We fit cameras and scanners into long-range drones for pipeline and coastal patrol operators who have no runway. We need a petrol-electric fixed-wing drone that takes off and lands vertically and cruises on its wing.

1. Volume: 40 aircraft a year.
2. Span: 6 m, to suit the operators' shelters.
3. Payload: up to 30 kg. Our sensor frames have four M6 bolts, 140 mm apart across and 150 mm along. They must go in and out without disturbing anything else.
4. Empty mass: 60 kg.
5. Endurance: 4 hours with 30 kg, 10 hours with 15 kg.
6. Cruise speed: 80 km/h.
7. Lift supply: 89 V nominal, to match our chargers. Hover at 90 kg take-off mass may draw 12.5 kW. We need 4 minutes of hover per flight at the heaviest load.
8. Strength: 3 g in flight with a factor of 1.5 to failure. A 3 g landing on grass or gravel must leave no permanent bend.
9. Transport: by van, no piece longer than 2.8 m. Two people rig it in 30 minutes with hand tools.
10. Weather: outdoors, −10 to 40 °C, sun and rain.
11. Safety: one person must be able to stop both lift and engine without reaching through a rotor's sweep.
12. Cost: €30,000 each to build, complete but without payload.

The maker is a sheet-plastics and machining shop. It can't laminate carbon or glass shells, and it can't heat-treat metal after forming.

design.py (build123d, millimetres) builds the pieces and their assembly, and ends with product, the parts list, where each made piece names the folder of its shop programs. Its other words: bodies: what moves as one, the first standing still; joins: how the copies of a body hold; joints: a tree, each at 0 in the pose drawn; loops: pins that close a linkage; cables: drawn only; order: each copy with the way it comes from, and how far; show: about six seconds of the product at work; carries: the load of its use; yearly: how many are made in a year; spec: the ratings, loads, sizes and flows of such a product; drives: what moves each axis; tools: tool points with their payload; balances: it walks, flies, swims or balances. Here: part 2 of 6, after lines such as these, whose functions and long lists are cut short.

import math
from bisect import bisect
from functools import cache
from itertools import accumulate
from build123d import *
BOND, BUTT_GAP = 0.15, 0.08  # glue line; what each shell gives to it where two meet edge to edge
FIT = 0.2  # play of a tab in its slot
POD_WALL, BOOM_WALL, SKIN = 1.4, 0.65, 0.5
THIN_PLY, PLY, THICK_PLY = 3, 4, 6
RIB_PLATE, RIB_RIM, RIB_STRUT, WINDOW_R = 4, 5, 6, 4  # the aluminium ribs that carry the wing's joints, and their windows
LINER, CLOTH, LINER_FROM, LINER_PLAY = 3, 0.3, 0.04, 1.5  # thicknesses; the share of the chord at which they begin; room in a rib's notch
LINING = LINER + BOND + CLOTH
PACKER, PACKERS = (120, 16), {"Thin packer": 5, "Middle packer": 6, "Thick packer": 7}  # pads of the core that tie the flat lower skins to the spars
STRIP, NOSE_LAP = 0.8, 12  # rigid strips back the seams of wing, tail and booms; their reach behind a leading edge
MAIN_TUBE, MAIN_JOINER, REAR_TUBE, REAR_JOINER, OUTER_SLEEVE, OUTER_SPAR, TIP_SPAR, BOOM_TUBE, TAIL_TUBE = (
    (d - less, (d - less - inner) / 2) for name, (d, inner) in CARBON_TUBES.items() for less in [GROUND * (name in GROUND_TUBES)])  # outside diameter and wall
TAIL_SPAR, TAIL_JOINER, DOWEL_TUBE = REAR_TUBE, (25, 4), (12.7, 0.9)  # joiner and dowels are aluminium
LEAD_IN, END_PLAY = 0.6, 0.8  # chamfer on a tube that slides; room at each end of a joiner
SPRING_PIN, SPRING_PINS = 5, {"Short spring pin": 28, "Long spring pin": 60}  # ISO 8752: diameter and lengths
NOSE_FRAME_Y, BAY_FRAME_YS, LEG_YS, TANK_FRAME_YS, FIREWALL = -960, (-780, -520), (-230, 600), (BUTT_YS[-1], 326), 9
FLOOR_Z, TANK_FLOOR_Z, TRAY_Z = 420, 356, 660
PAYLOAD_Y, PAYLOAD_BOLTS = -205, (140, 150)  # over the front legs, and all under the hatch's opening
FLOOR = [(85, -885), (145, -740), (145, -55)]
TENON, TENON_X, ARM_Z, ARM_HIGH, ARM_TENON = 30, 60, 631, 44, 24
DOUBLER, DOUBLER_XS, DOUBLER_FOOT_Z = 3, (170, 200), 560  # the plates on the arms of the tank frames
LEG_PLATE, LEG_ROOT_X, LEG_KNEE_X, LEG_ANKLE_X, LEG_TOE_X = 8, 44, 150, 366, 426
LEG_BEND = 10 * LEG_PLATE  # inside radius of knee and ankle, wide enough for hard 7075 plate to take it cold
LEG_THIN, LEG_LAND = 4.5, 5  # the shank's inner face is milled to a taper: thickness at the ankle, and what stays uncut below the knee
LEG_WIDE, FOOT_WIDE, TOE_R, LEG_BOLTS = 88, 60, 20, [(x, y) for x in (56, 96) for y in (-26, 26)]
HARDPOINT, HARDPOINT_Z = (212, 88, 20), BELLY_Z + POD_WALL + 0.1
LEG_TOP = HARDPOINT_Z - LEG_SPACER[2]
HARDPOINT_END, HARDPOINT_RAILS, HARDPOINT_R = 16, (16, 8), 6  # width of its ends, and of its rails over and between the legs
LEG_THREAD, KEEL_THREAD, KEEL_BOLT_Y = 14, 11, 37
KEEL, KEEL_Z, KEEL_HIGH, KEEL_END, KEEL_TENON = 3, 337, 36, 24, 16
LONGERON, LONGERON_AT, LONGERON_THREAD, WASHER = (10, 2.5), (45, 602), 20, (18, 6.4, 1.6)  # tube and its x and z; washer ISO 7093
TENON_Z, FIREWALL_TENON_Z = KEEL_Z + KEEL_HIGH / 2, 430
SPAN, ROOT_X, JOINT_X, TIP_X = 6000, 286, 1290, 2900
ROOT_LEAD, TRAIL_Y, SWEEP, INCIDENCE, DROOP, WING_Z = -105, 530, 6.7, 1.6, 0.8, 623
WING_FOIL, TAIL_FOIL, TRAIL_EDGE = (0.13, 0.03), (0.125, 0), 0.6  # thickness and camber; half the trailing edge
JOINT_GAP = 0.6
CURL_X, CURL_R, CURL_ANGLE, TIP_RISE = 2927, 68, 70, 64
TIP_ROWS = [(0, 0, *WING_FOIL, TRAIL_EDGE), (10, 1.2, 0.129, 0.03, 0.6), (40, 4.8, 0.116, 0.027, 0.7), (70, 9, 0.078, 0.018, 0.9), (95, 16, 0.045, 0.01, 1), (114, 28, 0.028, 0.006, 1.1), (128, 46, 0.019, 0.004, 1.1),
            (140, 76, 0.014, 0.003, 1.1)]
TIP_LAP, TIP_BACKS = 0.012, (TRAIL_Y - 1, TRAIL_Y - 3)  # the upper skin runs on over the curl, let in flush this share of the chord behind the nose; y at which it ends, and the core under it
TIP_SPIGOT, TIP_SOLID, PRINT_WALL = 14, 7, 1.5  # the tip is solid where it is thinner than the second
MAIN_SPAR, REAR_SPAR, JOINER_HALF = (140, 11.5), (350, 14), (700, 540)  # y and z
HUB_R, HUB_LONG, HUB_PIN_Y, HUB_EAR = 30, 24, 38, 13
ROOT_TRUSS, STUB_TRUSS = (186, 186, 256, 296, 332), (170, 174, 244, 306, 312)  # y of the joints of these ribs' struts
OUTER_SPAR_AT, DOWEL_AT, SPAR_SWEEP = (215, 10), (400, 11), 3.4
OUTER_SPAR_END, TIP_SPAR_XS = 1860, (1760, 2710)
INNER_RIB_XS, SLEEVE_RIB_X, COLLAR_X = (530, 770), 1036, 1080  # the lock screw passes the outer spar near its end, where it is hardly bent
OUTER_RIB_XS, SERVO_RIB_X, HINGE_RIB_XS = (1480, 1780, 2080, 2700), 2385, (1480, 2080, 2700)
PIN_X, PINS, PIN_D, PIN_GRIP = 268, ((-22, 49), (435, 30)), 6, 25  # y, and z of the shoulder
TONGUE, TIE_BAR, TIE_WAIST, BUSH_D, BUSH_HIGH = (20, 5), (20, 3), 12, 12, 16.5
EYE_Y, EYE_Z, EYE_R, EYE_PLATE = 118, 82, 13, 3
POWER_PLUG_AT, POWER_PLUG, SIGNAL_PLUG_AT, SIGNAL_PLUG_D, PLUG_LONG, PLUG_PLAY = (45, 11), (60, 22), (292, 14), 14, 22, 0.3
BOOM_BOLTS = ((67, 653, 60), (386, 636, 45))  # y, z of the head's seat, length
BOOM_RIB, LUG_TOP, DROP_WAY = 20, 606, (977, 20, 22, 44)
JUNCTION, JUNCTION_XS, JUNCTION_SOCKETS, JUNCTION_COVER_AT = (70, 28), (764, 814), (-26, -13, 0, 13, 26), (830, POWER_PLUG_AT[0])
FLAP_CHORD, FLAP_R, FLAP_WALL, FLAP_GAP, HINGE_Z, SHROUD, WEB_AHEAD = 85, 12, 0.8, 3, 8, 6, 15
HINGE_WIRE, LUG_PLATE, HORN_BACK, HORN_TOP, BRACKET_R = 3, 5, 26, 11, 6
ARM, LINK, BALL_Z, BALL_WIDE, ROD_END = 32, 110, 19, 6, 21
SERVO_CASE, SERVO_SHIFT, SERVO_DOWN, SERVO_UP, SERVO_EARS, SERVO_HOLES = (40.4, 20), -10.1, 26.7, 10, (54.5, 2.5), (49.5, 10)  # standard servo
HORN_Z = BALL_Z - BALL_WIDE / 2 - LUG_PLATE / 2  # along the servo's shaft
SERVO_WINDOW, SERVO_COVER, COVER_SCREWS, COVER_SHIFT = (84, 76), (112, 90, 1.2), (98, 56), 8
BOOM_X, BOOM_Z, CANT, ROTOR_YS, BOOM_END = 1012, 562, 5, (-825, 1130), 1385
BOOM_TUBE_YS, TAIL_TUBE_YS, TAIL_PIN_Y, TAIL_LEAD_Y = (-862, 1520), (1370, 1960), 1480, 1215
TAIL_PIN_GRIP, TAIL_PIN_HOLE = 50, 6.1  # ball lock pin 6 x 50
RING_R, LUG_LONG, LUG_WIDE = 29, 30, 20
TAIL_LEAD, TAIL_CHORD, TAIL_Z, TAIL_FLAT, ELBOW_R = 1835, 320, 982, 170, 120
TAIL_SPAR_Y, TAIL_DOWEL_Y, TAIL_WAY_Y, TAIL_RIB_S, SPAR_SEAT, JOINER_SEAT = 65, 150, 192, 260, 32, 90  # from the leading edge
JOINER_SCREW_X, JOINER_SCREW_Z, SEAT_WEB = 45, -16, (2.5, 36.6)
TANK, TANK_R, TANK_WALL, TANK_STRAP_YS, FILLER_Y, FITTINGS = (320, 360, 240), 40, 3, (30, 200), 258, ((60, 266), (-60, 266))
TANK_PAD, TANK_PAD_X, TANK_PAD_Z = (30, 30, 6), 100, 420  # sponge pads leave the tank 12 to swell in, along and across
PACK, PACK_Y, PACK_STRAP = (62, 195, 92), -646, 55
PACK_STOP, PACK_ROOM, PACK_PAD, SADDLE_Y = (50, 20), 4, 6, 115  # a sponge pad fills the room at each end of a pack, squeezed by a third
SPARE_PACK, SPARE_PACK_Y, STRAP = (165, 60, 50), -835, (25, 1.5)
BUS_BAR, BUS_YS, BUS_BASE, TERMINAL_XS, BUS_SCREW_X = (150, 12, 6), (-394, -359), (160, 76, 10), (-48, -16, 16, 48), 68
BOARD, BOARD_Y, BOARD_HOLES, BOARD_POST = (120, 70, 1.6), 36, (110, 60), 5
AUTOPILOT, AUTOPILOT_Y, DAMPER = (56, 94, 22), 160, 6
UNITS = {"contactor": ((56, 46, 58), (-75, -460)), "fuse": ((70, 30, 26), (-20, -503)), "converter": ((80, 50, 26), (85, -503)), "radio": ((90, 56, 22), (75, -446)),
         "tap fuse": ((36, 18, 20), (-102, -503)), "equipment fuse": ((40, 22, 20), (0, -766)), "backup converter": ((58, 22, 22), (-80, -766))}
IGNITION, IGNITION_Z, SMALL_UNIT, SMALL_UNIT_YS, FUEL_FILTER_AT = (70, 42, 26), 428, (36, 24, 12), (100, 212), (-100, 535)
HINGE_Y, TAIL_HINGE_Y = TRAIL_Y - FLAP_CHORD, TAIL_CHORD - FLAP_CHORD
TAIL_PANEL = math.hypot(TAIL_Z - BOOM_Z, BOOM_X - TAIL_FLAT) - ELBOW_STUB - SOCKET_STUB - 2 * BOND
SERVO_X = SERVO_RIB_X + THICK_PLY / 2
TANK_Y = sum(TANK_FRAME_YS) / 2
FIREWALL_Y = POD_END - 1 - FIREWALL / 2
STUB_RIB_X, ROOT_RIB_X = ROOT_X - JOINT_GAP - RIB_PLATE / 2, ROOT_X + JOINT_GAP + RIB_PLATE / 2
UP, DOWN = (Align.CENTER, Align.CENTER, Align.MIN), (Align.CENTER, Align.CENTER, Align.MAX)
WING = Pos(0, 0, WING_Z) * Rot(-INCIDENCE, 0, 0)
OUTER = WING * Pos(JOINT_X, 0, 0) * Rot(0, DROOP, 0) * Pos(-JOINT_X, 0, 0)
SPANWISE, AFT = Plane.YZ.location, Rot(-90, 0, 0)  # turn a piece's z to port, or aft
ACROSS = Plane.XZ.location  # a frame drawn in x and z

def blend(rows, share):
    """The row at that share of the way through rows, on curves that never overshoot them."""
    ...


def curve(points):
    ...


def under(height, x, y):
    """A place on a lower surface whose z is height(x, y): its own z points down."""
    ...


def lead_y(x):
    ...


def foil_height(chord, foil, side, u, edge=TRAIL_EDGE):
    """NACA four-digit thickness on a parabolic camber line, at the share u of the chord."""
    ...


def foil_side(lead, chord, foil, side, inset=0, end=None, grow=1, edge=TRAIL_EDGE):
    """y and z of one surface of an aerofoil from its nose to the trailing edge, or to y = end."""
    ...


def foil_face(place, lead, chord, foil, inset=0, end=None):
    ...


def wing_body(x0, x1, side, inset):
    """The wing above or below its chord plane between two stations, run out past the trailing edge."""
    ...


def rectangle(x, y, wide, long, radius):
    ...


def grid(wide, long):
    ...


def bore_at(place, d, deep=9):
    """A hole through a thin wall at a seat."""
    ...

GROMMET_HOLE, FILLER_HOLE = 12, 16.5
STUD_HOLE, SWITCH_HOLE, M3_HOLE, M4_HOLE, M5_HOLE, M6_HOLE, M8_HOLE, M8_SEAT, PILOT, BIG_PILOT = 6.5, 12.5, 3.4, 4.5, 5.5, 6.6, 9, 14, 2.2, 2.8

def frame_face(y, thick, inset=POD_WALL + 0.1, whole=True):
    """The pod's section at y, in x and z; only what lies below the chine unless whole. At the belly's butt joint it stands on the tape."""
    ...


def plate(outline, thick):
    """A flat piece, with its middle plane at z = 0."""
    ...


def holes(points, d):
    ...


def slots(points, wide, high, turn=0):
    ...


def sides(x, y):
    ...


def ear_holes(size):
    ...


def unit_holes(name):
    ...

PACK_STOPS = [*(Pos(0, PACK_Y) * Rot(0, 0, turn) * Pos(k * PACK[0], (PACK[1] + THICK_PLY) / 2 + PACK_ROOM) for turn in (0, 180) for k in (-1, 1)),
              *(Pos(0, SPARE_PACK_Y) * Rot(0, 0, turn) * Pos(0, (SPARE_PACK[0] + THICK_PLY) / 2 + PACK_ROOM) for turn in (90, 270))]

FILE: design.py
def make_floor():
    with BuildSketch() as floor:
        Polygon(*FLOOR, *((-x, y) for x, y in FLOOR[::-1]), align=None)
        fillet(floor.vertices().group_by(Axis.Y)[0], 15)
        add(slots(sides(TENON_X, FLOOR[-1][1]), TENON, 2 * THICK_PLY))
        for y, thick in zip((*BAY_FRAME_YS, LEG_YS[0]), (PLY, THICK_PLY, THICK_PLY)):
            add(slots(sides(TENON_X, y), TENON + FIT, thick + FIT), mode=Mode.SUBTRACT)
        add(slots([p for k in (-1, 1) for p in sides(2 * PACK[0] + 1, PACK_Y + k * PACK_STRAP)], 4, STRAP[0] + 2), mode=Mode.SUBTRACT)
        add(slots([(0, SPARE_PACK_Y + k * (SPARE_PACK[1] / 2 + 1)) for k in (-1, 1)], STRAP[0] + 2, 4), mode=Mode.SUBTRACT)
        with Locations(*PACK_STOPS):
            Rectangle(TENON + FIT, THICK_PLY + FIT, mode=Mode.SUBTRACT)
        add(holes(sides(55, PACK_Y), 70), mode=Mode.SUBTRACT)
        add(holes([(x, PAYLOAD_Y + y) for x, y in grid(*PAYLOAD_BOLTS)], M6_HOLE), mode=Mode.SUBTRACT)
        add(holes([p for name in UNITS for p in unit_holes(name)] + [(x, sum(BUS_YS) / 2) for x, _ in ear_holes(BUS_BASE)], M3_HOLE), mode=Mode.SUBTRACT)
    return plate(floor.sketch, PLY)


def between_tank_frames(wide):
    """A shelf with two tenons at each end."""
    long = TANK_FRAME_YS[1] - TANK_FRAME_YS[0]
    with BuildSketch() as shelf:
        add(slots([(0, TANK_Y)], wide, long - THICK_PLY))
        add(slots(sides(TENON_X, TANK_Y), TENON, long + THICK_PLY))
    return shelf.sketch


TANK_FLOOR_WIDE = TANK[0] - 2 * TANK_R - 20


def make_tank_floor():
    with BuildSketch() as floor:
        add(between_tank_frames(TANK_FLOOR_WIDE))
        add(holes([point for y in (10, SADDLE_Y, FILLER_Y + 10) for point in sides(50, y)], 76), mode=Mode.SUBTRACT)
    return plate(floor.sketch, PLY)


def make_tank_saddle():
    """Carries the middle of the tank floor, and holds the tank sideways."""
    with BuildSketch() as saddle:
        add(frame_face(SADDLE_Y, THICK_PLY, whole=False))
        add(slots([(0, WING_Z)], 2 * ROOT_X, 2 * (WING_Z - TANK_FLOOR_Z - 2 * TANK_R)), mode=Mode.SUBTRACT)
        add(rectangle(0, TANK_FLOOR_Z + PLY + TANK[2] / 2, TANK[0] + 2 * TANK_PAD[2], TANK[2] + FIT, TANK_R), mode=Mode.SUBTRACT)
        add(slots([(0, TANK_FLOOR_Z + PLY)], TANK_FLOOR_WIDE + FIT, 2 * PLY), mode=Mode.SUBTRACT)
    return plate(saddle.sketch, THICK_PLY)


def make_tank_pad():
    return plate(rectangle(0, 0, *TANK_PAD[:2], 4), TANK_PAD[2])


SMALL_UNIT_ATS = [(66, SMALL_UNIT_YS[0]), (-66, SMALL_UNIT_YS[0]), (66, SMALL_UNIT_YS[1])]
SMALL_UNIT_SEATS = [Pos(x, y, TRAY_Z + THIN_PLY) * Rot(0, 0, 90) for x, y in SMALL_UNIT_ATS]


def make_avionics_tray():
    with BuildSketch() as tray:
        add(between_tank_frames(180))
        add(holes([(0, FILLER_Y)], 76), mode=Mode.SUBTRACT)
        add(rectangle(0, FITTINGS[0][1], 2 * FITTINGS[0][0] + 32, 40, 12), mode=Mode.SUBTRACT)  # bung, vent and sender draw out through here
        add(holes([(x, BOARD_Y + y) for x, y in grid(*BOARD_HOLES)], M3_HOLE), mode=Mode.SUBTRACT)
        add(holes([(x, y + v) for x, y in SMALL_UNIT_ATS for v, _ in ear_holes(SMALL_UNIT)], M3_HOLE), mode=Mode.SUBTRACT)
    return plate(tray.sketch, THIN_PLY)


def make_damper():
    return plate(rectangle(0, 0, *AUTOPILOT[:2], 5), DAMPER)


LEG_HOLES = [point for x, y in LEG_BOLTS for point in sides(x, y)]
KEEL_SEATS = [Pos(x, y, HARDPOINT[2] / 2) * Rot(0, math.copysign(90, x), 0) for x, y in grid(HARDPOINT[0], 2 * KEEL_BOLT_Y)]


def hardpoint_face():
    """Two rails that take the legs' bolts, joined at their ends."""
    rail_y = LEG_BOLTS[-1][1]
    with BuildSketch() as ladder:
        RectangleRounded(*HARDPOINT[:2], 2)
        for long, rail in zip((HARDPOINT[0] - 2 * HARDPOINT_END, 2 * LEG_ROOT_X), HARDPOINT_RAILS):
            with GridLocations(1, 2 * rail_y, 1, 3):
                RectangleRounded(long, 2 * rail_y - rail, HARDPOINT_R, mode=Mode.SUBTRACT)
    return ladder.sketch


def make_hardpoint():
    """A pair of legs is bolted under it, through the belly. It takes their sideways moments from one to the other, and the leg frame stands on its ends."""
    with BuildPart() as hardpoint:
        extrude(hardpoint_face(), amount=HARDPOINT[2])
        with Locations(*LEG_HOLES):
            Hole(2.5)
            Cylinder(3, LEG_THREAD, align=UP, mode=Mode.SUBTRACT)  # M6
        with Locations(*KEEL_SEATS):
            Hole(2.5, KEEL_THREAD + 2)
            Cylinder(3, KEEL_THREAD, align=DOWN, mode=Mode.SUBTRACT)  # M6
    return hardpoint.part


def keel(leg_y, *ends):
    """Bolted to the end of a hardpoint, it takes the legs' fore-and-aft moment to the frames ahead and behind.
    Each end: the frame's y and thickness, and z of the tenon."""
    def edge(side):
        tips = [(y - k * thick / 2, z + side * KEEL_END / 2) for (y, thick, z), k in zip(ends, (-1, 1))]
        return [tips[0], *((leg_y + k * HARDPOINT[1] / 2 + k * KEEL, TENON_Z + side * KEEL_HIGH / 2) for k in (-1, 1)), tips[1]]
    with BuildSketch() as beam:
        Polygon(*edge(-1), *edge(1)[::-1], align=None)
        for y, thick, z in ends:
            add(slots([(y, z)], thick, KEEL_TENON))
        add(holes([(leg_y + y, HARDPOINT_Z + HARDPOINT[2] / 2) for y, _ in sides(KEEL_BOLT_Y, 0)], M6_HOLE), mode=Mode.SUBTRACT)
    return plate(beam.sketch, KEEL)


def make_front_keel():
    return keel(LEG_YS[0], (BAY_FRAME_YS[1], THICK_PLY, TENON_Z), (TANK_FRAME_YS[0], THICK_PLY, TENON_Z))


def make_rear_keel():
    return keel(LEG_YS[1], (TANK_FRAME_YS[1], THICK_PLY, TENON_Z), (FIREWALL_Y, FIREWALL, FIREWALL_TENON_Z))


LEG_ANGLE = math.degrees(math.atan2(LEG_TOP - LEG_PLATE, LEG_ANKLE_X - LEG_KNEE_X))
LEG_SHANK = math.hypot(LEG_TOP - LEG_PLATE, LEG_ANKLE_X - LEG_KNEE_X)
LEG_TANGENT = (LEG_BEND + LEG_PLATE / 2) * math.tan(math.radians(LEG_ANGLE / 2))
LEG_SLOPE = Pos(LEG_KNEE_X, 0, LEG_TOP - LEG_PLATE / 2) * Rot(0, LEG_ANGLE, 0)  # its x runs down the middle of the shank
TAPER_LONG = LEG_SHANK - 2 * LEG_TANGENT - LEG_LAND
TAPER_ANGLE = math.degrees(math.atan2(LEG_PLATE - LEG_THIN, TAPER_LONG))
TAPER = LEG_SLOPE * Pos(LEG_TANGENT + LEG_LAND, 0, -LEG_PLATE / 2) * Rot(0, -TAPER_ANGLE, 0)  # the milled face, which runs out round the heel


def make_leg():
    """A leaf spring, bolted under the belly, bent down and out to a rounded foot. It thins toward the ankle, as its bending moment falls."""
    top, sole = LEG_TOP - LEG_PLATE / 2, LEG_PLATE / 2
    with BuildPart() as leg:
        with BuildSketch(Plane.XZ):
            with BuildLine():
                FilletPolyline((LEG_ROOT_X, top), (LEG_KNEE_X, top), (LEG_ANKLE_X, sole), (LEG_TOE_X, sole), radius=LEG_BEND + LEG_PLATE / 2)
            trace(line_width=LEG_PLATE)
        extrude(amount=LEG_WIDE / 2, both=True)
        with BuildSketch(Plane(LEG_SLOPE)):
            for k in (1, -1):
                Polygon((LEG_TANGENT, k * LEG_WIDE / 2), (LEG_SHANK - LEG_TANGENT, k * FOOT_WIDE / 2), (2 * LEG_SHANK, k * FOOT_WIDE / 2), (2 * LEG_SHANK, k * LEG_WIDE), (LEG_TANGENT, k * LEG_WIDE), align=None)
        extrude(amount=LEG_WIDE, both=True, mode=Mode.SUBTRACT)
        with BuildSketch():
            with Locations((LEG_TOE_X, 0)):
                Rectangle(2 * TOE_R, LEG_WIDE)
                RectangleRounded(LEG_WIDE, FOOT_WIDE, TOE_R, align=(Align.MAX, Align.CENTER), mode=Mode.SUBTRACT)
        extrude(amount=2 * LEG_PLATE, mode=Mode.SUBTRACT)
        with Locations(TAPER):
            Box(LEG_SHANK, 2 * LEG_WIDE, LEG_PLATE, align=(Align.MIN, Align.CENTER, Align.MAX), mode=Mode.SUBTRACT)
        with Locations(*((x, y, LEG_TOP) for x, y in LEG_BOLTS)):
            Hole(M6_HOLE / 2, 2 * LEG_PLATE)
    return leg.part


# ---------------------------------------------------------------- tubes

def bore(size):
    return size[0] - 2 * size[1]


def tube(size, long, cross=(), lead_in=0):
    """A tube along z from 0; cross: holes along x as z, diameter, and whether through both walls."""
    with BuildPart() as piece:
        with BuildSketch():
            Circle(size[0] / 2)
            Circle(bore(size) / 2, mode=Mode.SUBTRACT)
        extrude(amount=long)
        if lead_in:
            chamfer(piece.edges().filter_by(GeomType.CIRCLE).group_by(SortBy.RADIUS)[-1], lead_in)
        for z, d, both in cross:
            with BuildSketch(Plane.YZ):
                with Locations((0, z)):
                    Circle(d / 2)
            extrude(amount=size[0], both=both, mode=Mode.SUBTRACT)
    return piece.part


SPAR_LONG = JOINT_X - ROOT_X - 2 * JOINT_GAP
SLEEVE_START = SLEEVE_RIB_X - 8 - JOINT_X  # along the outer spar, from the joint
LOCK_AT = COLLAR_X - JOINT_X - SLEEVE_START
TAIL_HALF = TAIL_PANEL / 2
STOP_XS = [half + END_PLAY + SPRING_PIN / 2 for half in JOINER_HALF]  # a spring pin across each spar stops its joiner
MAIN_STOP, REAR_STOP = ((x - ROOT_X - JOINT_GAP, SPRING_PIN, True) for x in STOP_XS)
RING_YS = (*ROTOR_YS, *(y for y, _, _ in BOOM_BOLTS))  # a spring pin places and clocks each motor mount and lug on the boom
BOOM_HOLES = [(y - BOOM_TUBE_YS[0], d, True) for y, d in ((TAIL_PIN_Y, TAIL_PIN_HOLE), (TAIL_LEAD_Y, GROMMET_HOLE), *((y, SPRING_PIN) for y in RING_YS))]

# Each tube: size, length, cross holes, lead-in. The carbon ones come cut to length; their pin holes are drilled through the fittings as these are bonded on
TUBES = {
    "main_sleeve": (MAIN_TUBE, 2 * (ROOT_X - JOINT_GAP), ()), "rear_sleeve": (REAR_TUBE, 2 * (ROOT_X - JOINT_GAP), ()),
    "main_joiner": (MAIN_JOINER, 2 * JOINER_HALF[0], (), LEAD_IN), "rear_joiner": (REAR_JOINER, 2 * JOINER_HALF[1], (), LEAD_IN),
    "main_spar": (MAIN_TUBE, SPAR_LONG, (MAIN_STOP,)), "rear_spar": (REAR_TUBE, SPAR_LONG, (REAR_STOP,)),
    "outer_sleeve": (OUTER_SLEEVE, -SLEEVE_START - 1, ((LOCK_AT, M5_HOLE, True),)),
    "outer_spar": (OUTER_SPAR, OUTER_SPAR_END - JOINT_X - SLEEVE_START, ((LOCK_AT, M5_HOLE, True),), LEAD_IN),
    "tip_spar": (TIP_SPAR, TIP_SPAR_XS[1] - TIP_SPAR_XS[0], ()),
    "wing_dowel": (DOWEL_TUBE, OUTER_RIB_XS[0] - JOINT_X + 26, (), LEAD_IN),
    "boom_tube": (BOOM_TUBE, BOOM_TUBE_YS[1] - BOOM_TUBE_YS[0], BOOM_HOLES, LEAD_IN),
    "tail_tube": (TAIL_TUBE, TAIL_TUBE_YS[1] - TAIL_TUBE_YS[0], ((TAIL_PIN_Y - TAIL_TUBE_YS[0], TAIL_PIN_HOLE, True),), LEAD_IN),
    "tail_spar": (TAIL_SPAR, TAIL_PANEL + 2 * SPAR_SEAT - 1, ()),
    "tail_joiner": (TAIL_JOINER, 2 * JOINER_SEAT - 1, tuple((JOINER_SEAT - 0.5 + k * JOINER_SCREW_X, 4, False) for k in (-1, 1)), LEAD_IN),  # M4
    "tail_dowel": (DOWEL_TUBE, 2 * SPAR_SEAT - 1, (), LEAD_IN)}
METAL_TUBES = ("wing_dowel", "tail_joiner", "tail_dowel")


def make_main_sleeve():
    return tube(*TUBES["main_sleeve"])


def make_rear_sleeve():
    return tube(*TUBES["rear_sleeve"])


def make_main_joiner():
    return tube(*TUBES["main_joiner"])


def make_rear_joiner():
    return tube(*TUBES["rear_joiner"])


def make_main_spar():
    return tube(*TUBES["main_spar"])


def make_rear_spar():
    return tube(*TUBES["rear_spar"])


def make_outer_sleeve():
    return tube(*TUBES["outer_sleeve"])


def make_outer_spar():
    return tube(*TUBES["outer_spar"])


def make_tip_spar():
    return tube(*TUBES["tip_spar"])


def make_wing_dowel():
    return tube(*TUBES["wing_dowel"])


def make_boom_tube():
    return tube(*TUBES["boom_tube"])


def make_tail_tube():
    return tube(*TUBES["tail_tube"])


def make_tail_spar():
    return tube(*TUBES["tail_spar"])


def make_tail_joiner():
    return tube(*TUBES["tail_joiner"])


def make_tail_dowel():
    return tube(*TUBES["tail_dowel"])


LONGERON_Y = TANK_FRAME_YS[1] + THICK_PLY / 2 + WASHER[2]
LONGERON_LONG = FIREWALL_Y - FIREWALL / 2 - WASHER[2] - LONGERON_Y


def make_longeron():
    """Bolted between firewall and rear tank frame, with a large washer on each face of their plywood. With the keels below, two of them take the engine's thrust and weight past the shell."""
    with BuildPart() as strut:
        add(tube(LONGERON, LONGERON_LONG))
        with Locations(Location(), Pos(0, 0, LONGERON_LONG) * Rot(180, 0, 0)):
            Cylinder(3, LONGERON_THREAD, align=UP, mode=Mode.SUBTRACT)  # M6
    return strut.part


def bulkhead(size, hole):
    """A disc that is bonded into a tube."""
    with BuildSketch() as disc:
        Circle(bore(size) / 2 - BOND / 2)
        Circle(hole / 2, mode=Mode.SUBTRACT)
    return plate(disc.sketch, THICK_PLY)


def make_main_bulkhead():
    """Holds the tail's socket in a boom."""
    return bulkhead(BOOM_TUBE, SIGNAL_PLUG_D + FIT)


def make_tail_tube_bulkhead():
    return bulkhead(TAIL_TUBE, SIGNAL_PLUG_D + FIT)


# ---------------------------------------------------------------- wing

OUTER_SPAR_LINE = OUTER * Pos(JOINT_X, *OUTER_SPAR_AT) * Rot(0, 0, SPAR_SWEEP)  # its x runs along the spar
DOWEL_LINE = OUTER * Pos(JOINT_X, *DOWEL_AT) * Rot(0, 0, SPAR_SWEEP)
PLUG_LINE = OUTER * Pos(JOINT_X, *SIGNAL_PLUG_AT) * Rot(0, 0, SPAR_SWEEP)  # the aileron's plug mates along the way that the panel slides
COLLAR = OUTER_SPAR_LINE * Pos(COLLAR_X - JOINT_X, 0, 0)
LOCK_SEAT = (WING.inverse() * COLLAR).position
WEB_Y = HINGE_Y - WEB_AHEAD - THIN_PLY / 2
SERVO_AT = (HINGE_Y - LINK, HINGE_Z)
HORN_X = SERVO_X + HORN_Z
SERVO_COVER_AT = (HORN_X, SERVO_AT[0] + COVER_SHIFT)
BOLT_SEATS = [Pos(BOOM_X, y, z) for y, z, _ in BOOM_BOLTS]
BOLT_YS = [(WING.inverse() * Pos(BOOM_X, y, z)).position.Y for y, z, _ in BOOM_BOLTS]
LUG_YS = [(WING.inverse() * Pos(BOOM_X, y, LUG_TOP)).position.Y for y, _, _ in BOOM_BOLTS]


def crossing(line, frame, x):
    """y and z at which a tube's line crosses the station x of a frame."""
    here = frame.inverse() * line
    start, way = here.position, here.x_axis.direction
    point = start + way * ((x - start.X) / way.X)
    return point.Y, point.Z


def skew_hole(size, thick):
    """The hole that lets a swept tube through a rib."""
    return size[0] + thick * math.tan(math.radians(SPAR_SWEEP)) + FIT


def inner_windows(side, hand):
    """Openings in an inner skin: over the boom bolts, or for the lugs, the leads, the junction and the spar's lock screw."""
    if side > 0:
        return [holes([(hand * BOOM_X, y)], 15) for y in BOLT_YS]
    return [*(rectangle(hand * BOOM_X, y, LUG_WIDE + 4, LUG_LONG + 4, 3.5) for y in LUG_YS),
            rectangle(hand * DROP_WAY[0], *DROP_WAY[1:], 10), rectangle(hand * JUNCTION_COVER_AT[0], JUNCTION_COVER_AT[1], *SERVO_WINDOW, 8),
            holes([(hand * LOCK_SEAT.X, LOCK_SEAT.Y)], 12)]


def outer_windows(side, hand):
    return [rectangle(hand * HORN_X, SERVO_COVER_AT[1], *SERVO_WINDOW, 8)] * (side < 0)


def cover_seats(height, x, y):
    """Where the screws of a cover pass the lower skin."""
    return [under(height, x + u, y + v) for u, v in grid(*COVER_SCREWS)]


def wing_height(x, y, side=-1):
    chord = TRAIL_Y - lead_y(x)
    return foil_height(chord, WING_FOIL, side, (y - lead_y(x)) / chord)


WING_COVER_SEATS, JUNCTION_COVER_SEATS = cover_seats(wing_height, *SERVO_COVER_AT), cover_seats(wing_height, *JUNCTION_COVER_AT)


def wing_skin(x0, x1, back, side, hand, windows, seats=()):
    with BuildPart() as skin:
        add(wing_body(x0 - 5, x1 + 5, side, 0))
        with Locations((x0, back, side * BUTT_GAP)):
            Box(x1 - x0, 700, 100, align=(Align.MIN, Align.MAX, Align.MIN if side > 0 else Align.MAX), mode=Mode.INTERSECT)
        add(wing_body(x0 - 10, x1 + 10, side, SKIN), mode=Mode.SUBTRACT)
        for place in seats:
            add(bore_at(place, M3_HOLE, deep=4), mode=Mode.SUBTRACT)
        if hand < 0:
            mirror(about=Plane.YZ, mode=Mode.REPLACE)
        for window in windows(side, hand):
            extrude(window, amount=100, both=True, mode=Mode.SUBTRACT)
    return skin.part


INNER_PANEL = (ROOT_X + JOINT_GAP, JOINT_X - JOINT_GAP, TRAIL_Y)
OUTER_PANEL = (JOINT_X + JOINT_GAP, TIP_X - BOND, HINGE_Y - SHROUD)


def make_port_inner_upper_skin():
    return wing_skin(*INNER_PANEL, 1, 1, inner_windows)


def make_port_inner_lower_skin():
    return wing_skin(*INNER_PANEL, -1, 1, inner_windows, JUNCTION_COVER_SEATS)


def make_port_outer_upper_skin():
    return outer_upper_skin(1)


def make_port_outer_lower_skin():
    return wing_skin(*OUTER_PANEL, -1, 1, outer_windows, WING_COVER_SEATS)


def make_starboard_inner_upper_skin():
    return wing_skin(*INNER_PANEL, 1, -1, inner_windows)


def make_starboard_inner_lower_skin():
    return wing_skin(*INNER_PANEL, -1, -1, inner_windows, JUNCTION_COVER_SEATS)


def make_starboard_outer_upper_skin():
    return outer_upper_skin(-1)


def make_starboard_outer_lower_skin():
    return wing_skin(*OUTER_PANEL, -1, -1, outer_windows, WING_COVER_SEATS)


# The liners, and in the wing the cloths inside them, keep the skins smooth as the spars bend, and as the sun warms the skins more than the spars grow

END_RIB_X, JOINT_RIB_X = JOINT_X - JOINT_GAP - RIB_PLATE / 2, JOINT_X + JOINT_GAP + THICK_PLY / 2
INNER_BACK, HINGE_BACK = 36, FLAP_CHORD + WEB_AHEAD + THIN_PLY + 10  # a liner ends this far ahead of the trailing edge
# Each liner: from x, to x, to y
LINERS = {"root": (ROOT_RIB_X + RIB_PLATE, BOOM_X - BOOM_RIB / 2 - RIB_PLATE / 2, TRAIL_Y - INNER_BACK),
          "sleeve": (SLEEVE_RIB_X + RIB_PLATE, END_RIB_X - RIB_PLATE, TRAIL_Y - INNER_BACK),
          "outer": (JOINT_RIB_X + THICK_PLY, TIP_X - TIP_SPIGOT - 2, TRAIL_Y - HINGE_BACK),
          "tail": (-TAIL_HALF, TAIL_HALF, TAIL_CHORD - HINGE_BACK)}
TAIL_SERVO_AT = (TAIL_HINGE_Y - LINK, 0)
TAIL_COVER_AT = (0, TAIL_SERVO_AT[0] + COVER_SHIFT)
NUT_ROOM = 16


def cover_room(x, y, way):
    """What a liner leaves free for a cover's window and its four nuts, open to its front (way -1) or rear edge: x, y, width and length of each patch."""
    return [(x, y + way * SERVO_WINDOW[1] / 2, SERVO_WINDOW[0], 2 * SERVO_WINDOW[1]), *((x + u, y + v, NUT_ROOM, NUT_ROOM) for u, v in grid(*COVER_SCREWS))]


LINER_WINDOWS = {"root": [*cover_room(*JUNCTION_COVER_AT, -1), (*DROP_WAY[:2], 4 * NUT_ROOM, DROP_WAY[3] + NUT_ROOM)], "sleeve": [(LOCK_SEAT.X, LOCK_SEAT.Y, NUT_ROOM, NUT_ROOM)],
                 "outer": cover_room(*SERVO_COVER_AT, 1), "tail": cover_room(*TAIL_COVER_AT, 1)}  # of the lower liners


def foil_at(panel, x):
    """Leading edge, chord and section of a panel at x."""
    return (0, TAIL_CHORD, TAIL_FOIL) if panel == "tail" else (lead_y(x), TRAIL_Y - lead_y(x), WING_FOIL)


def chord_share(panel, x, y):
    lead, chord, _ = foil_at(panel, x)
    return max((y - lead) / chord, LINER_FROM / 2)


def under_skin(panel, side, x, first, last, deep, count=20):
    """Points in y and z that lie so deep inside the upper or lower surface at x, between two shares of the chord."""
    (lead, chord, foil), points = foil_at(panel, x), []
    for k in range(count + 1):
        u = (first ** 0.5 + (last ** 0.5 - first ** 0.5) * k / count) ** 2
        high, ahead, behind = (foil_height(chord, foil, side, v) for v in (u, u * 0.999, u * 1.001))
        turn = math.atan2(behind - ahead, chord * u * 0.002)
        points.append((lead + u * chord + side * deep * math.sin(turn), high - side * deep * math.cos(turn)))
    return points


def liner_section(panel, side, x, first, last, top, bottom):
    outer, inner = (under_skin(panel, side, x, first, last, deep) for deep in (top, bottom))
    with BuildSketch() as section_:
        with BuildLine():
            add([curve(outer), curve(inner)])
            Line(outer[0], inner[0])
            Line(outer[-1], inner[-1])
        make_face()
    return section_.sketch


def liner_cuts(panel, side):
    """What is cut out of a liner, square to its face: from x to x, and from y to y. The first cut is its rear edge."""
    x0, x1, back = LINERS[panel]
    windows = [((x - wide / 2, x + wide / 2), (y - long / 2, y + long / 2)) for x, y, wide, long in LINER_WINDOWS[panel]]
    return [((x0 - 1, x1 + 1), (back, back + INNER_BACK + (panel == "outer") * FLAP_R)), *windows * (side < 0)]


def liner_to(panel):
    """The share of the chord that a liner's blank reaches before its rear edge is cut."""
    x0, _, back = LINERS[panel]
    return chord_share(panel, x0, back + 2)


def layer_of(cloth):
    """How deep under the wing's surface a liner, or the cloth on its inside, begins, and its thickness."""
    return (SKIN + 2 * BOND + LINER, CLOTH) if cloth else (SKIN + BOND, LINER)


def liner(panel, side, hand=1, cloth=False):
    (x0, x1, _), (deep, thick) = LINERS[panel], layer_of(cloth)
    with BuildPart() as sheet:
        loft([Plane.YZ.offset(x) * liner_section(panel, side, x, LINER_FROM, liner_to(panel), deep, deep + thick) for x in (x0, x1)], ruled=True)
        for xs, ys in liner_cuts(panel, side):
            loft([Plane.YZ.offset(x) * liner_section(panel, side, x, *(chord_share(panel, x, y) for y in ys), -LINER, 2 * LINER) for x in xs], ruled=True, mode=Mode.SUBTRACT)
        if hand < 0:
            mirror(about=Plane.YZ, mode=Mode.REPLACE)
    return sheet.part


def make_port_root_upper_liner():
    return liner("root", 1, 1)


def make_port_root_lower_liner():
    return liner("root", -1, 1)


def make_port_sleeve_upper_liner():
    return liner("sleeve", 1, 1)


def make_port_sleeve_lower_liner():
    return liner("sleeve", -1, 1)


def make_port_outer_upper_liner():
    return liner("outer", 1, 1)


def make_port_outer_lower_liner():
    return liner("outer", -1, 1)


def make_starboard_root_upper_liner():
    return liner("root", 1, -1)


def make_starboard_root_lower_liner():
    return liner("root", -1, -1)


def make_starboard_sleeve_upper_liner():
    return liner("sleeve", 1, -1)


def make_starboard_sleeve_lower_liner():
    return liner("sleeve", -1, -1)


def make_starboard_outer_upper_liner():
    return liner("outer", 1, -1)


def make_starboard_outer_lower_liner():
    return liner("outer", -1, -1)


def make_port_root_upper_cloth():
    return liner("root", 1, 1, cloth=True)


def make_port_root_lower_cloth():
    return liner("root", -1, 1, cloth=True)


def make_port_sleeve_upper_cloth():
    return liner("sleeve", 1, 1, cloth=True)


def make_port_sleeve_lower_cloth():
    return liner("sleeve", -1, 1, cloth=True)


def make_port_outer_upper_cloth():
    return liner("outer", 1, 1, cloth=True)


def make_port_outer_lower_cloth():
    return liner("outer", -1, 1, cloth=True)


def make_starboard_root_upper_cloth():
    return liner("root", 1, -1, cloth=True)


def make_starboard_root_lower_cloth():
    return liner("root", -1, -1, cloth=True)


def make_starboard_sleeve_upper_cloth():
    return liner("sleeve", 1, -1, cloth=True)


def make_starboard_sleeve_lower_cloth():
    return liner("sleeve", -1, -1, cloth=True)


def make_starboard_outer_upper_cloth():
    return liner("outer", 1, -1, cloth=True)


def make_starboard_outer_lower_cloth():
    return liner("outer", -1, -1, cloth=True)


def make_upper_tail_liner():
    return liner("tail", 1)


def make_lower_tail_liner():
    return liner("tail", -1)


def packer(name):
    with BuildPart() as pad:
        Box(*PACKER, PACKERS[name])
    return pad.part


def make_thin_packer():
    return packer("Thin packer")


def make_middle_packer():
    return packer("Middle packer")


def make_thick_packer():
    return packer("Thick packer")


# A formed strip is bonded on the ribs' noses, and both skins close on it

NOSE_XS = {"inner": (LINERS["root"][0] + 2, LINERS["sleeve"][1] - 2), "outer": (LINERS["outer"][0] + 2, LINERS["outer"][1] - 2), "tail": LINERS["tail"][:2]}


def nose_frame(panel):
    """Lies in a panel's leading edge: its x runs along that edge, its z forward."""
    x = NOSE_XS[panel][0]
    return Pos(x, foil_at(panel, x)[0], 0) * Rot(0, 0, SWEEP * (panel != "tail")) * ACROSS


def nose_body(panel, inset):
    """A panel's nose in that frame, run out past its strip."""
    x0, x1 = NOSE_XS[panel]
    stations = [(nose_frame(panel).inverse() * Pos(x, 0, 0) * SPANWISE, *foil_at(panel, x)) for x in (x0 - 15, x1 + 15)]
    return Solid.make_loft([foil_face(place, lead, chord, foil, inset, lead + 2 * LINER_FROM * chord).outer_wire() for place, lead, chord, foil in stations])


def nose_strip(panel, hand=1):
    x0, x1 = NOSE_XS[panel]
    with BuildPart() as strip:
        add(nose_body(panel, SKIN + BOND))
        Box(x1 - x0, 100, NOSE_LAP, align=(Align.MIN, Align.CENTER, Align.MAX), mode=Mode.INTERSECT)
        add(nose_body(panel, SKIN + BOND + STRIP), mode=Mode.SUBTRACT)
        if hand < 0:
            mirror(about=Plane.YZ, mode=Mode.REPLACE)
    return strip.part


def make_port_inner_nose_strip():
    return nose_strip("inner", 1)


def make_port_outer_nose_strip():
    return nose_strip("outer", 1)


def make_starboard_inner_nose_strip():
    return nose_strip("inner", -1)


def make_starboard_outer_nose_strip():
    return nose_strip("outer", -1)


def make_tail_nose_strip():
    return nose_strip("tail")


# Ribs are drawn with x along the chord

def rib_face(panel, x, end, inset=SKIN + BOND, stripped=True, lined=False):
    """A panel's section at x. The nose is set back for its strip, and both edges for the liners, but not at a window of the lower one."""
    lead, chord, foil = foil_at(panel, x)
    with BuildSketch() as rib:
        add(foil_face(Location(), lead, chord, foil, inset, end))
        if stripped:
            nose = slots([(lead, 0)], 2 * (NOSE_LAP + LINER_PLAY), 100)
            add(nose, mode=Mode.SUBTRACT)
            add(nose & foil_face(Location(), lead, chord, foil, inset + STRIP + BOND, end))
        for side in (1, -1) * lined:
            back, thick = LINERS[panel][2], LINER if panel == "tail" else LINING
            windows = [y for (inner, outer), ys in liner_cuts(panel, side)[1:2] if inner < x < outer for y in ys]
            ys = [lead + LINER_FROM * chord, *windows, back]
            for front, rear in zip(ys[::2], ys[1::2]):
                add(liner_section(panel, side, x, chord_share(panel, x, front - LINER_PLAY), chord_share(panel, x, rear + LINER_PLAY), -SKIN, inset + thick), mode=Mode.SUBTRACT)
    return rib.sketch


def lightening(lead, chord, foil, spans, rim=7, lined=0):
    """Slots along the camber line between the given y, as high as the rib's rim and the liners allow."""
    with BuildSketch() as cut:
        for front, back in spans:
            ends = [[foil_height(chord, foil, side, (y - lead) / chord) - lined * side for side in (1, -1)] for y in (front + 8, back - 8)]
            radius = min(top - bottom for top, bottom in ends) / 2 - rim - SKIN
            a, b = ((y, (top + bottom) / 2) for y, (top, bottom) in zip((front + radius, back - radius), ends))
            SlotCenterPoint(((a[0] + b[0]) / 2, (a[1] + b[1]) / 2), b, 2 * radius)
    return cut.sketch


def wing_lightening(x, spans, rim=7, lined=0):
    return lightening(lead_y(x), TRAIL_Y - lead_y(x), WING_FOIL, spans, rim, lined)


def triangle(corners):
    """The window between three struts."""
    with BuildSketch() as window:
        Polygon(*corners, align=None)
        offset(amount=-RIB_STRUT / 2, kind=Kind.INTERSECTION)
        fillet(window.vertices(), WINDOW_R)
    return window.sketch


def truss(x, ys, side):
    """The windows of a metal rib. Its struts meet its two rims in turn at the given y, beginning on that side."""
    ways = [side * (-1) ** k for k in range(len(ys))]
    nodes = [(y, wing_height(x, y, way) - way * RIB_RIM) for y, way in zip(ys, ways)]
    return [triangle(corners) for corners in zip(nodes, nodes[1:], nodes[2:])]


def spar_holes():
    with BuildSketch() as cut:
        add(holes([MAIN_SPAR], MAIN_TUBE[0] + FIT))
        add(holes([REAR_SPAR], REAR_TUBE[0] + FIT))
    return cut.sketch


TONGUE_ZS = [z - BUSH_HIGH - TIE_BAR[1] - FIT - TONGUE[1] / 2 for _, z in PINS]
TIE_BAR_ZS = [z - BUSH_HIGH - TIE_BAR[1] / 2 for _, z in PINS]
TAIL_STRIP = 50  # ribs end this far ahead of the trailing edge


HUB_PINS = [(MAIN_SPAR[0] + y, MAIN_SPAR[1]) for y, _ in sides(HUB_PIN_Y, 0)]
DOUBLER_YS = [y + k * (THICK_PLY + DOUBLER) / 2 for y, k in zip(TANK_FRAME_YS, (1, -1))]


def make_stub_rib():
    """Hangs the pod from the two sleeves."""
    outline = rib_face("root", STUB_RIB_X + RIB_PLATE / 2, TRAIL_Y - TAIL_STRIP, POD_WALL + BOND, stripped=False)
    with BuildSketch() as rib:
        add(outline)
        add(Pos(0.1, 2 * BOND) * outline, mode=Mode.INTERSECT)  # room for the glue that closes the lower shell
        add(spar_holes(), mode=Mode.SUBTRACT)
        add(rectangle(*POWER_PLUG_AT, POWER_PLUG[0] + FIT, POWER_PLUG[1] + FIT, 6), mode=Mode.SUBTRACT)
        for (y, _), tongue, bar in zip(PINS, TONGUE_ZS, TIE_BAR_ZS):
            low, high = tongue - TONGUE[1] / 2 - FIT, bar + TIE_BAR[1] / 2 + FIT / 2
            add(slots([(y, (low + high) / 2)], TONGUE[0] + 2 * FIT, high - low), mode=Mode.SUBTRACT)
        tenons = [(WING.inverse() * Pos(0, y + k * DOUBLER / 2, ARM_Z)).position for y, k in zip(TANK_FRAME_YS, (1, -1))]
        add(slots([(p.Y, p.Z) for p in tenons], THICK_PLY + DOUBLER + FIT, ARM_TENON + FIT, INCIDENCE), mode=Mode.SUBTRACT)
        add(truss(ROOT_X, STUB_TRUSS, 1), mode=Mode.SUBTRACT)
        add([*root_windows(), holes([(-78, 3)], 26)], mode=Mode.SUBTRACT)
    return plate(rib.sketch, RIB_PLATE)


def root_windows():
    """Small windows that stub and root ribs share: behind the rear spar, over the plug and under the front tongue."""
    return [wing_lightening(ROOT_X, [(370, 418)], RIB_STRUT), rectangle(54, 35, 76, 14, 6), rectangle(-14, -2, 42, 30, 10)]


def make_root_rib():
    """Turns the main spar's torque into a pair of forces on the two joiners."""
    with BuildSketch() as rib:
        add(rib_face("root", ROOT_RIB_X + RIB_PLATE / 2, TRAIL_Y - TAIL_STRIP, stripped=False))
        add(spar_holes(), mode=Mode.SUBTRACT)
        add(holes(HUB_PINS, SPRING_PIN), mode=Mode.SUBTRACT)
        add(rectangle(*POWER_PLUG_AT, POWER_PLUG[0] + FIT, POWER_PLUG[1] + FIT, 6), mode=Mode.SUBTRACT)
        add(slots([(y, z) for (y, _), z in zip(PINS, TONGUE_ZS)], TONGUE[0] + FIT, TONGUE[1] + FIT), mode=Mode.SUBTRACT)
        add(truss(ROOT_X, ROOT_TRUSS, 1), mode=Mode.SUBTRACT)
        add([*root_windows(), rectangle(-66, 3, 44, 26, 12)], mode=Mode.SUBTRACT)
    return plate(rib.sketch, RIB_PLATE)


def make_spar_hub():
    """Bonded on the main spar and pinned to the root rib, it passes the boom's torque from one to the other."""
    with BuildPart() as hub:
        with BuildSketch():
            Circle(HUB_R)
            SlotCenterToCenter(2 * HUB_PIN_Y, HUB_EAR)
            Circle(MAIN_TUBE[0] / 2 + BOND, mode=Mode.SUBTRACT)
        extrude(amount=HUB_LONG / 2, both=True)
        fillet(hub.edges().filter_by(Axis.Z).filter_by(lambda e: e.center().Y and abs(math.hypot(e.center().X, e.center().Y) - HUB_R) < 0.01), 6.5)
        with Locations(*sides(HUB_PIN_Y, 0)):
            Hole(SPRING_PIN / 2)
    return hub.part


def inner_rib(x, with_junction):
    with BuildSketch() as rib:
        add(rib_face("root", x + THIN_PLY / 2, TRAIL_Y - TAIL_STRIP, lined=True))
        add(spar_holes(), mode=Mode.SUBTRACT)
        add(wing_lightening(x, [(178, 326), (374, 430)], lined=LINING), mode=Mode.SUBTRACT)
        add(rectangle(*POWER_PLUG_AT, JUNCTION[0] + FIT, JUNCTION[1] + FIT, 6) if with_junction else wing_lightening(x, [(lead_y(x) + 35, 102)], lined=LINING), mode=Mode.SUBTRACT)
    return plate(rib.sketch, THIN_PLY)


def make_first_inner_rib():
    return inner_rib(INNER_RIB_XS[0], False)


def make_second_inner_rib():
    return inner_rib(INNER_RIB_XS[1], True)


def sleeve_rib(x, at_joint):
    """The two of them pass the outer wing's bending from its sleeve to the spars."""
    with BuildSketch() as rib:
        add(rib_face("sleeve", x + RIB_PLATE / 2, TRAIL_Y - TAIL_STRIP, stripped=not at_joint))
        add(spar_holes(), mode=Mode.SUBTRACT)
        add(holes([crossing(OUTER_SPAR_LINE, WING, x)], skew_hole(OUTER_SLEEVE, RIB_PLATE)), mode=Mode.SUBTRACT)
        add(wing_lightening(x, [(lead_y(x) + 18, 106)], RIB_RIM), mode=Mode.SUBTRACT)
        if at_joint:
            add(holes([crossing(PLUG_LINE, WING, x)], skew_hole((SIGNAL_PLUG_D,), RIB_PLATE)), mode=Mode.SUBTRACT)
            add(holes([crossing(DOWEL_LINE, WING, x)], skew_hole(DOWEL_TUBE, RIB_PLATE)), mode=Mode.SUBTRACT)
            add([holes([(261, 15)], 36), holes([(318, 15)], 26), holes([(378, 13)], 18)], mode=Mode.SUBTRACT)
            add(wing_lightening(x, [(414, 470)], RIB_RIM - 1), mode=Mode.SUBTRACT)
        else:
            add(wing_lightening(x, [(232, 328), (370, 446)], RIB_RIM), mode=Mode.SUBTRACT)
    return plate(rib.sketch, RIB_PLATE)


def make_sleeve_rib():
    return sleeve_rib(SLEEVE_RIB_X, False)


def make_end_rib():
    return sleeve_rib(END_RIB_X, True)


def outer_rib(x, thick):
    spar = crossing(OUTER_SPAR_LINE, OUTER, x)
    with_dowel, end, lined = x <= OUTER_RIB_XS[0], WEB_Y - THIN_PLY / 2, x != JOINT_RIB_X
    with BuildSketch() as rib:
        add(rib_face("outer", x + thick / 2, end + 3, stripped=lined, lined=lined))
        add(slots([(end + 10, 0)], 20, 100), mode=Mode.SUBTRACT)
        add(holes([spar], skew_hole(OUTER_SPAR if x < OUTER_SPAR_END else TIP_SPAR, thick)), mode=Mode.SUBTRACT)
        add(wing_lightening(x, [(lead_y(x) + 22, spar[0] - 30)], lined=LINING * lined), mode=Mode.SUBTRACT)
        if with_dowel:
            add(holes([crossing(DOWEL_LINE, OUTER, x)], skew_hole(DOWEL_TUBE, thick)), mode=Mode.SUBTRACT)
        if x == JOINT_RIB_X:
            add(holes([crossing(PLUG_LINE, OUTER, x)], skew_hole((SIGNAL_PLUG_D,), thick)), mode=Mode.SUBTRACT)
        elif x == SERVO_RIB_X:
            add(servo_cutout(*SERVO_AT), mode=Mode.SUBTRACT)
        else:
            add(wing_lightening(x, [(spar[0] + 30, 380)], lined=LINING * lined), mode=Mode.SUBTRACT)
    return plate(rib.sketch, thick)


def servo_holes():
    return [(SERVO_SHIFT + x, y) for x, y in grid(*SERVO_HOLES)]


def servo_cutout(y, z, way=1, hole=M3_HOLE):
    """Window and screw holes for a standard servo with its shaft at y and z, its long end aft (way 1) or forward."""
    with BuildSketch() as cut:
        add(slots([(y - way * SERVO_SHIFT, z)], SERVO_CASE[0] + 0.5, SERVO_CASE[1] + 0.5))
        add(holes([(y - way * u, z + v) for u, v in servo_holes()], hole))
    return cut.sketch


def make_joint_rib():
    return outer_rib(JOINT_RIB_X, THICK_PLY)


def make_first_outer_rib():
    return outer_rib(OUTER_RIB_XS[0], THIN_PLY)


def make_second_outer_rib():
    return outer_rib(OUTER_RIB_XS[1], THIN_PLY)


def make_third_outer_rib():
    return outer_rib(OUTER_RIB_XS[2], THIN_PLY)


def make_servo_rib():
    return outer_rib(SERVO_RIB_X, THICK_PLY)


def make_last_outer_rib():
    return outer_rib(OUTER_RIB_XS[3], THIN_PLY)


BRACKET_SHIFT = (THIN_PLY + LUG_PLATE) / 2  # a bracket lies against its rib
BRACKET_XS = [x + BRACKET_SHIFT for x in HINGE_RIB_XS]
TAIL_BRACKET_SS = [k * (TAIL_RIB_S + BRACKET_SHIFT) for k in (-1, 1)]

def make_aileron_web():
    def edge(x, side):
        chord = TRAIL_Y - lead_y(x)
        return x, foil_height(chord, WING_FOIL, side, 1 - (TRAIL_Y - WEB_Y - THIN_PLY / 2) / chord) - side * (SKIN + BOND)
    stations = [OUTER_PANEL[0] + (OUTER_PANEL[1] - OUTER_PANEL[0]) * k / 4 for k in range(5)]
    with BuildSketch() as web:
        Polygon(*(edge(x, -1) for x in stations), *(edge(x, 1) for x in stations[::-1]), align=None)
        add(slots([(x, HINGE_Z) for x in BRACKET_XS], LUG_PLATE + FIT, 2 * BRACKET_R + FIT), mode=Mode.SUBTRACT)
    return plate(web.sketch, THIN_PLY)


def boom_rib_windows():
    """Lightening windows of the boom rib, in the aircraft's y and z."""
    return [rectangle(96, 635, 26, 44, 8), rectangle(209, 635, 74, 52, 8), rectangle(291, 630, 80, 42, 8)]


def make_boom_rib():
    """The hardpoint that ties both spars to the boom's lugs, drawn level."""
    lead, turn = lead_y(BOOM_X + BOOM_RIB / 2), Pos(0, WING_Z) * Rot(0, 0, -INCIDENCE)
    with BuildPart() as rib:
        with BuildSketch():
            add(foil_face(turn, lead, TRAIL_Y - lead, WING_FOIL, SKIN + BOND, BOOM_BOLTS[1][0] + 24))
            (front, *_), (back, *_) = BOOM_BOLTS
            add(slots([((front + back) / 2, WING_Z)], back - front + LUG_LONG, 200), mode=Mode.INTERSECT)
            with Locations(*((y, LUG_TOP) for y, _, _ in BOOM_BOLTS)):
                RectangleRounded(LUG_LONG + 16, 40, 6.5, align=(Align.CENTER, Align.MAX), mode=Mode.SUBTRACT)  # the lugs bear here
            add(spar_holes().moved(turn), mode=Mode.SUBTRACT)
            add(boom_rib_windows(), mode=Mode.SUBTRACT)
        extrude(amount=BOOM_RIB / 2, both=True)
        for y, z, _ in BOOM_BOLTS:
            with Locations(Pos(y, z) * AFT):
                Cylinder(M8_HOLE / 2, 100, align=DOWN, mode=Mode.SUBTRACT)
                Cylinder(M8_SEAT / 2, 30, align=UP, mode=Mode.SUBTRACT)
    return rib.part


COLLAR_BLOCK, COLLAR_UNDER = (52, 50, 14), 22.5  # width, height, thickness; its underside below the spar


def make_spar_collar():
    """Takes the screw that locks the outer spar in its sleeve."""
    with BuildPart() as collar:
        with BuildSketch():
            with Locations((0, COLLAR_BLOCK[1] / 2 - COLLAR_UNDER)):
                RectangleRounded(*COLLAR_BLOCK[:2], 14)
            Circle(OUTER_SLEEVE[0] / 2 + BOND / 2, mode=Mode.SUBTRACT)
        extrude(amount=COLLAR_BLOCK[2] / 2, both=True)
        with Locations(AFT):
            Cylinder(2.5, 40, align=UP, mode=Mode.SUBTRACT)  # M5
            Cylinder(M5_HOLE / 2, 40, align=DOWN, mode=Mode.SUBTRACT)
    return collar.part


def make_tongue():
    """Reaches from behind the root rib into the pod, where the lock pin takes it."""
    back = ROOT_RIB_X + RIB_PLATE / 2 - PIN_X
    with BuildSketch() as tongue:
        with Locations((-TONGUE[0] / 2, 0)):
            RectangleRounded(back + TONGUE[0], TONGUE[0], 8, align=(Align.MIN, Align.CENTER))
        with Locations((back, 0)):
            Rectangle(12, TONGUE[0] + 12, align=(Align.MIN, Align.CENTER))
        Circle(PIN_D / 2 + 0.05, mode=Mode.SUBTRACT)
    return plate(tongue.sketch, TONGUE[1])


def make_tie_bar():
    with BuildSketch() as bar:
        Rectangle(2 * (ROOT_X - JOINT_GAP), TIE_BAR[0])
        with Locations(*((0, k * TIE_WAIST) for k in (1, -1))):
            SlotOverall(2 * (PIN_X - BUSH_D), TIE_WAIST, mode=Mode.SUBTRACT)
        add(holes(sides(PIN_X, 0), PIN_D + 0.1), mode=Mode.SUBTRACT)
    return plate(bar.sketch, TIE_BAR[1])


def bush(outside, inside, long):
    """A turned sleeve from z = 0 upward, with its edges broken."""
    with BuildPart() as piece:
        Cylinder(outside / 2, long, align=UP)
        chamfer(piece.edges().filter_by(GeomType.CIRCLE), 0.4)
        Cylinder(inside / 2, long, align=UP, mode=Mode.SUBTRACT)
    return piece.part


def make_pin_bush():
    return bush(BUSH_D, PIN_D + 0.1, BUSH_HIGH)


def make_lifting_eye():
    """Stands out of the wing root, and hangs the aircraft by its main sleeve."""
    with BuildSketch() as eye:
        with Locations(MAIN_SPAR):
            Circle(MAIN_TUBE[0] / 2 + 6)
        with Locations((EYE_Y, (EYE_Z + MAIN_SPAR[1]) / 2)):
            SlotCenterToCenter(EYE_Z - MAIN_SPAR[1], 2 * EYE_R, 90)
        add(holes([MAIN_SPAR], MAIN_TUBE[0] + FIT), mode=Mode.SUBTRACT)
        add(holes([(EYE_Y, EYE_Z)], 10), mode=Mode.SUBTRACT)
    return plate(eye.sketch, EYE_PLATE)


TIP_SHARES = [k / 36 for k in range(37)]


def tip_station(share):
    """A section at that share of the way round the tip: its place, leading edge, chord, aerofoil and half its trailing edge."""
    run, back, thick, camber, edge = blend(TIP_ROWS, share)
    flat = min(run, CURL_X - TIP_X)
    roll = min(math.degrees((run - flat) / CURL_R), CURL_ANGLE)
    place = Pos(TIP_X + flat, 0, CURL_R) * Rot(0, -roll, 0) * Pos(run - flat - CURL_R * math.radians(roll), 0, -CURL_R) * SPANWISE
    return place, lead_y(TIP_X) + back, TRAIL_Y - lead_y(TIP_X) - back, (thick, camber), edge


def tip_side(station, side, inset=0):
    """The points of a station's upper or lower surface, from its nose to a little past its trailing edge."""
    place, lead, chord, foil, edge = station
    return [(place * Pos(y, z)).position for y, z in foil_side(lead, chord, foil, side, inset, TRAIL_Y + 4, edge=edge)]


def band(first, second):
    """The room between two curves."""
    return Wire([curve(first), Edge.make_line(first[-1], second[-1]), curve(second[::-1]), Edge.make_line(second[0], first[0])])


def panel_station(x):
    return Pos(x, 0, 0) * SPANWISE, lead_y(x), TRAIL_Y - lead_y(x), WING_FOIL, TRAIL_EDGE


def upper_layer(stations, top, bottom):
    return Solid.make_loft([band(tip_side(station, 1, top), tip_side(station, 1, bottom)) for station in stations])


def outer_skin_plan(back=TIP_BACKS[0], grow=0):
    """The outline to which an outer upper skin is trimmed: round the aileron, and along the tip's nose."""
    root, ahead, shroud, beyond = OUTER_PANEL[0] - 20, lead_y(JOINT_X) - 30, OUTER_PANEL[2], SPAN / 2 + 30
    nose = []
    for place, lead, chord, foil, edge in map(tip_station, TIP_SHARES[6::2]):
        point = (place * Pos(lead + TIP_LAP * chord, foil_height(chord, foil, 1, TIP_LAP, edge))).position
        nose.append((point.X + grow * (point.Z > CURL_R / 2), point.Y - grow))
    nose.insert(0, (TIP_X - 6, lead_y(TIP_X) - 5 - grow))
    with BuildSketch() as outline:
        with BuildLine():
            Spline(*nose)
            Polyline(nose[-1], (beyond, nose[-1][1] + 30), (beyond, back), (TIP_X - BOND - grow, back), (TIP_X - BOND - grow, shroud), (root, shroud), (root, ahead), (nose[0][0] - 40, nose[0][1] - 20), nose[0])
        make_face()
        fillet(outline.vertices().sort_by_distance((TIP_X, shroud, 0))[0], 3.2)
    return outline.sketch
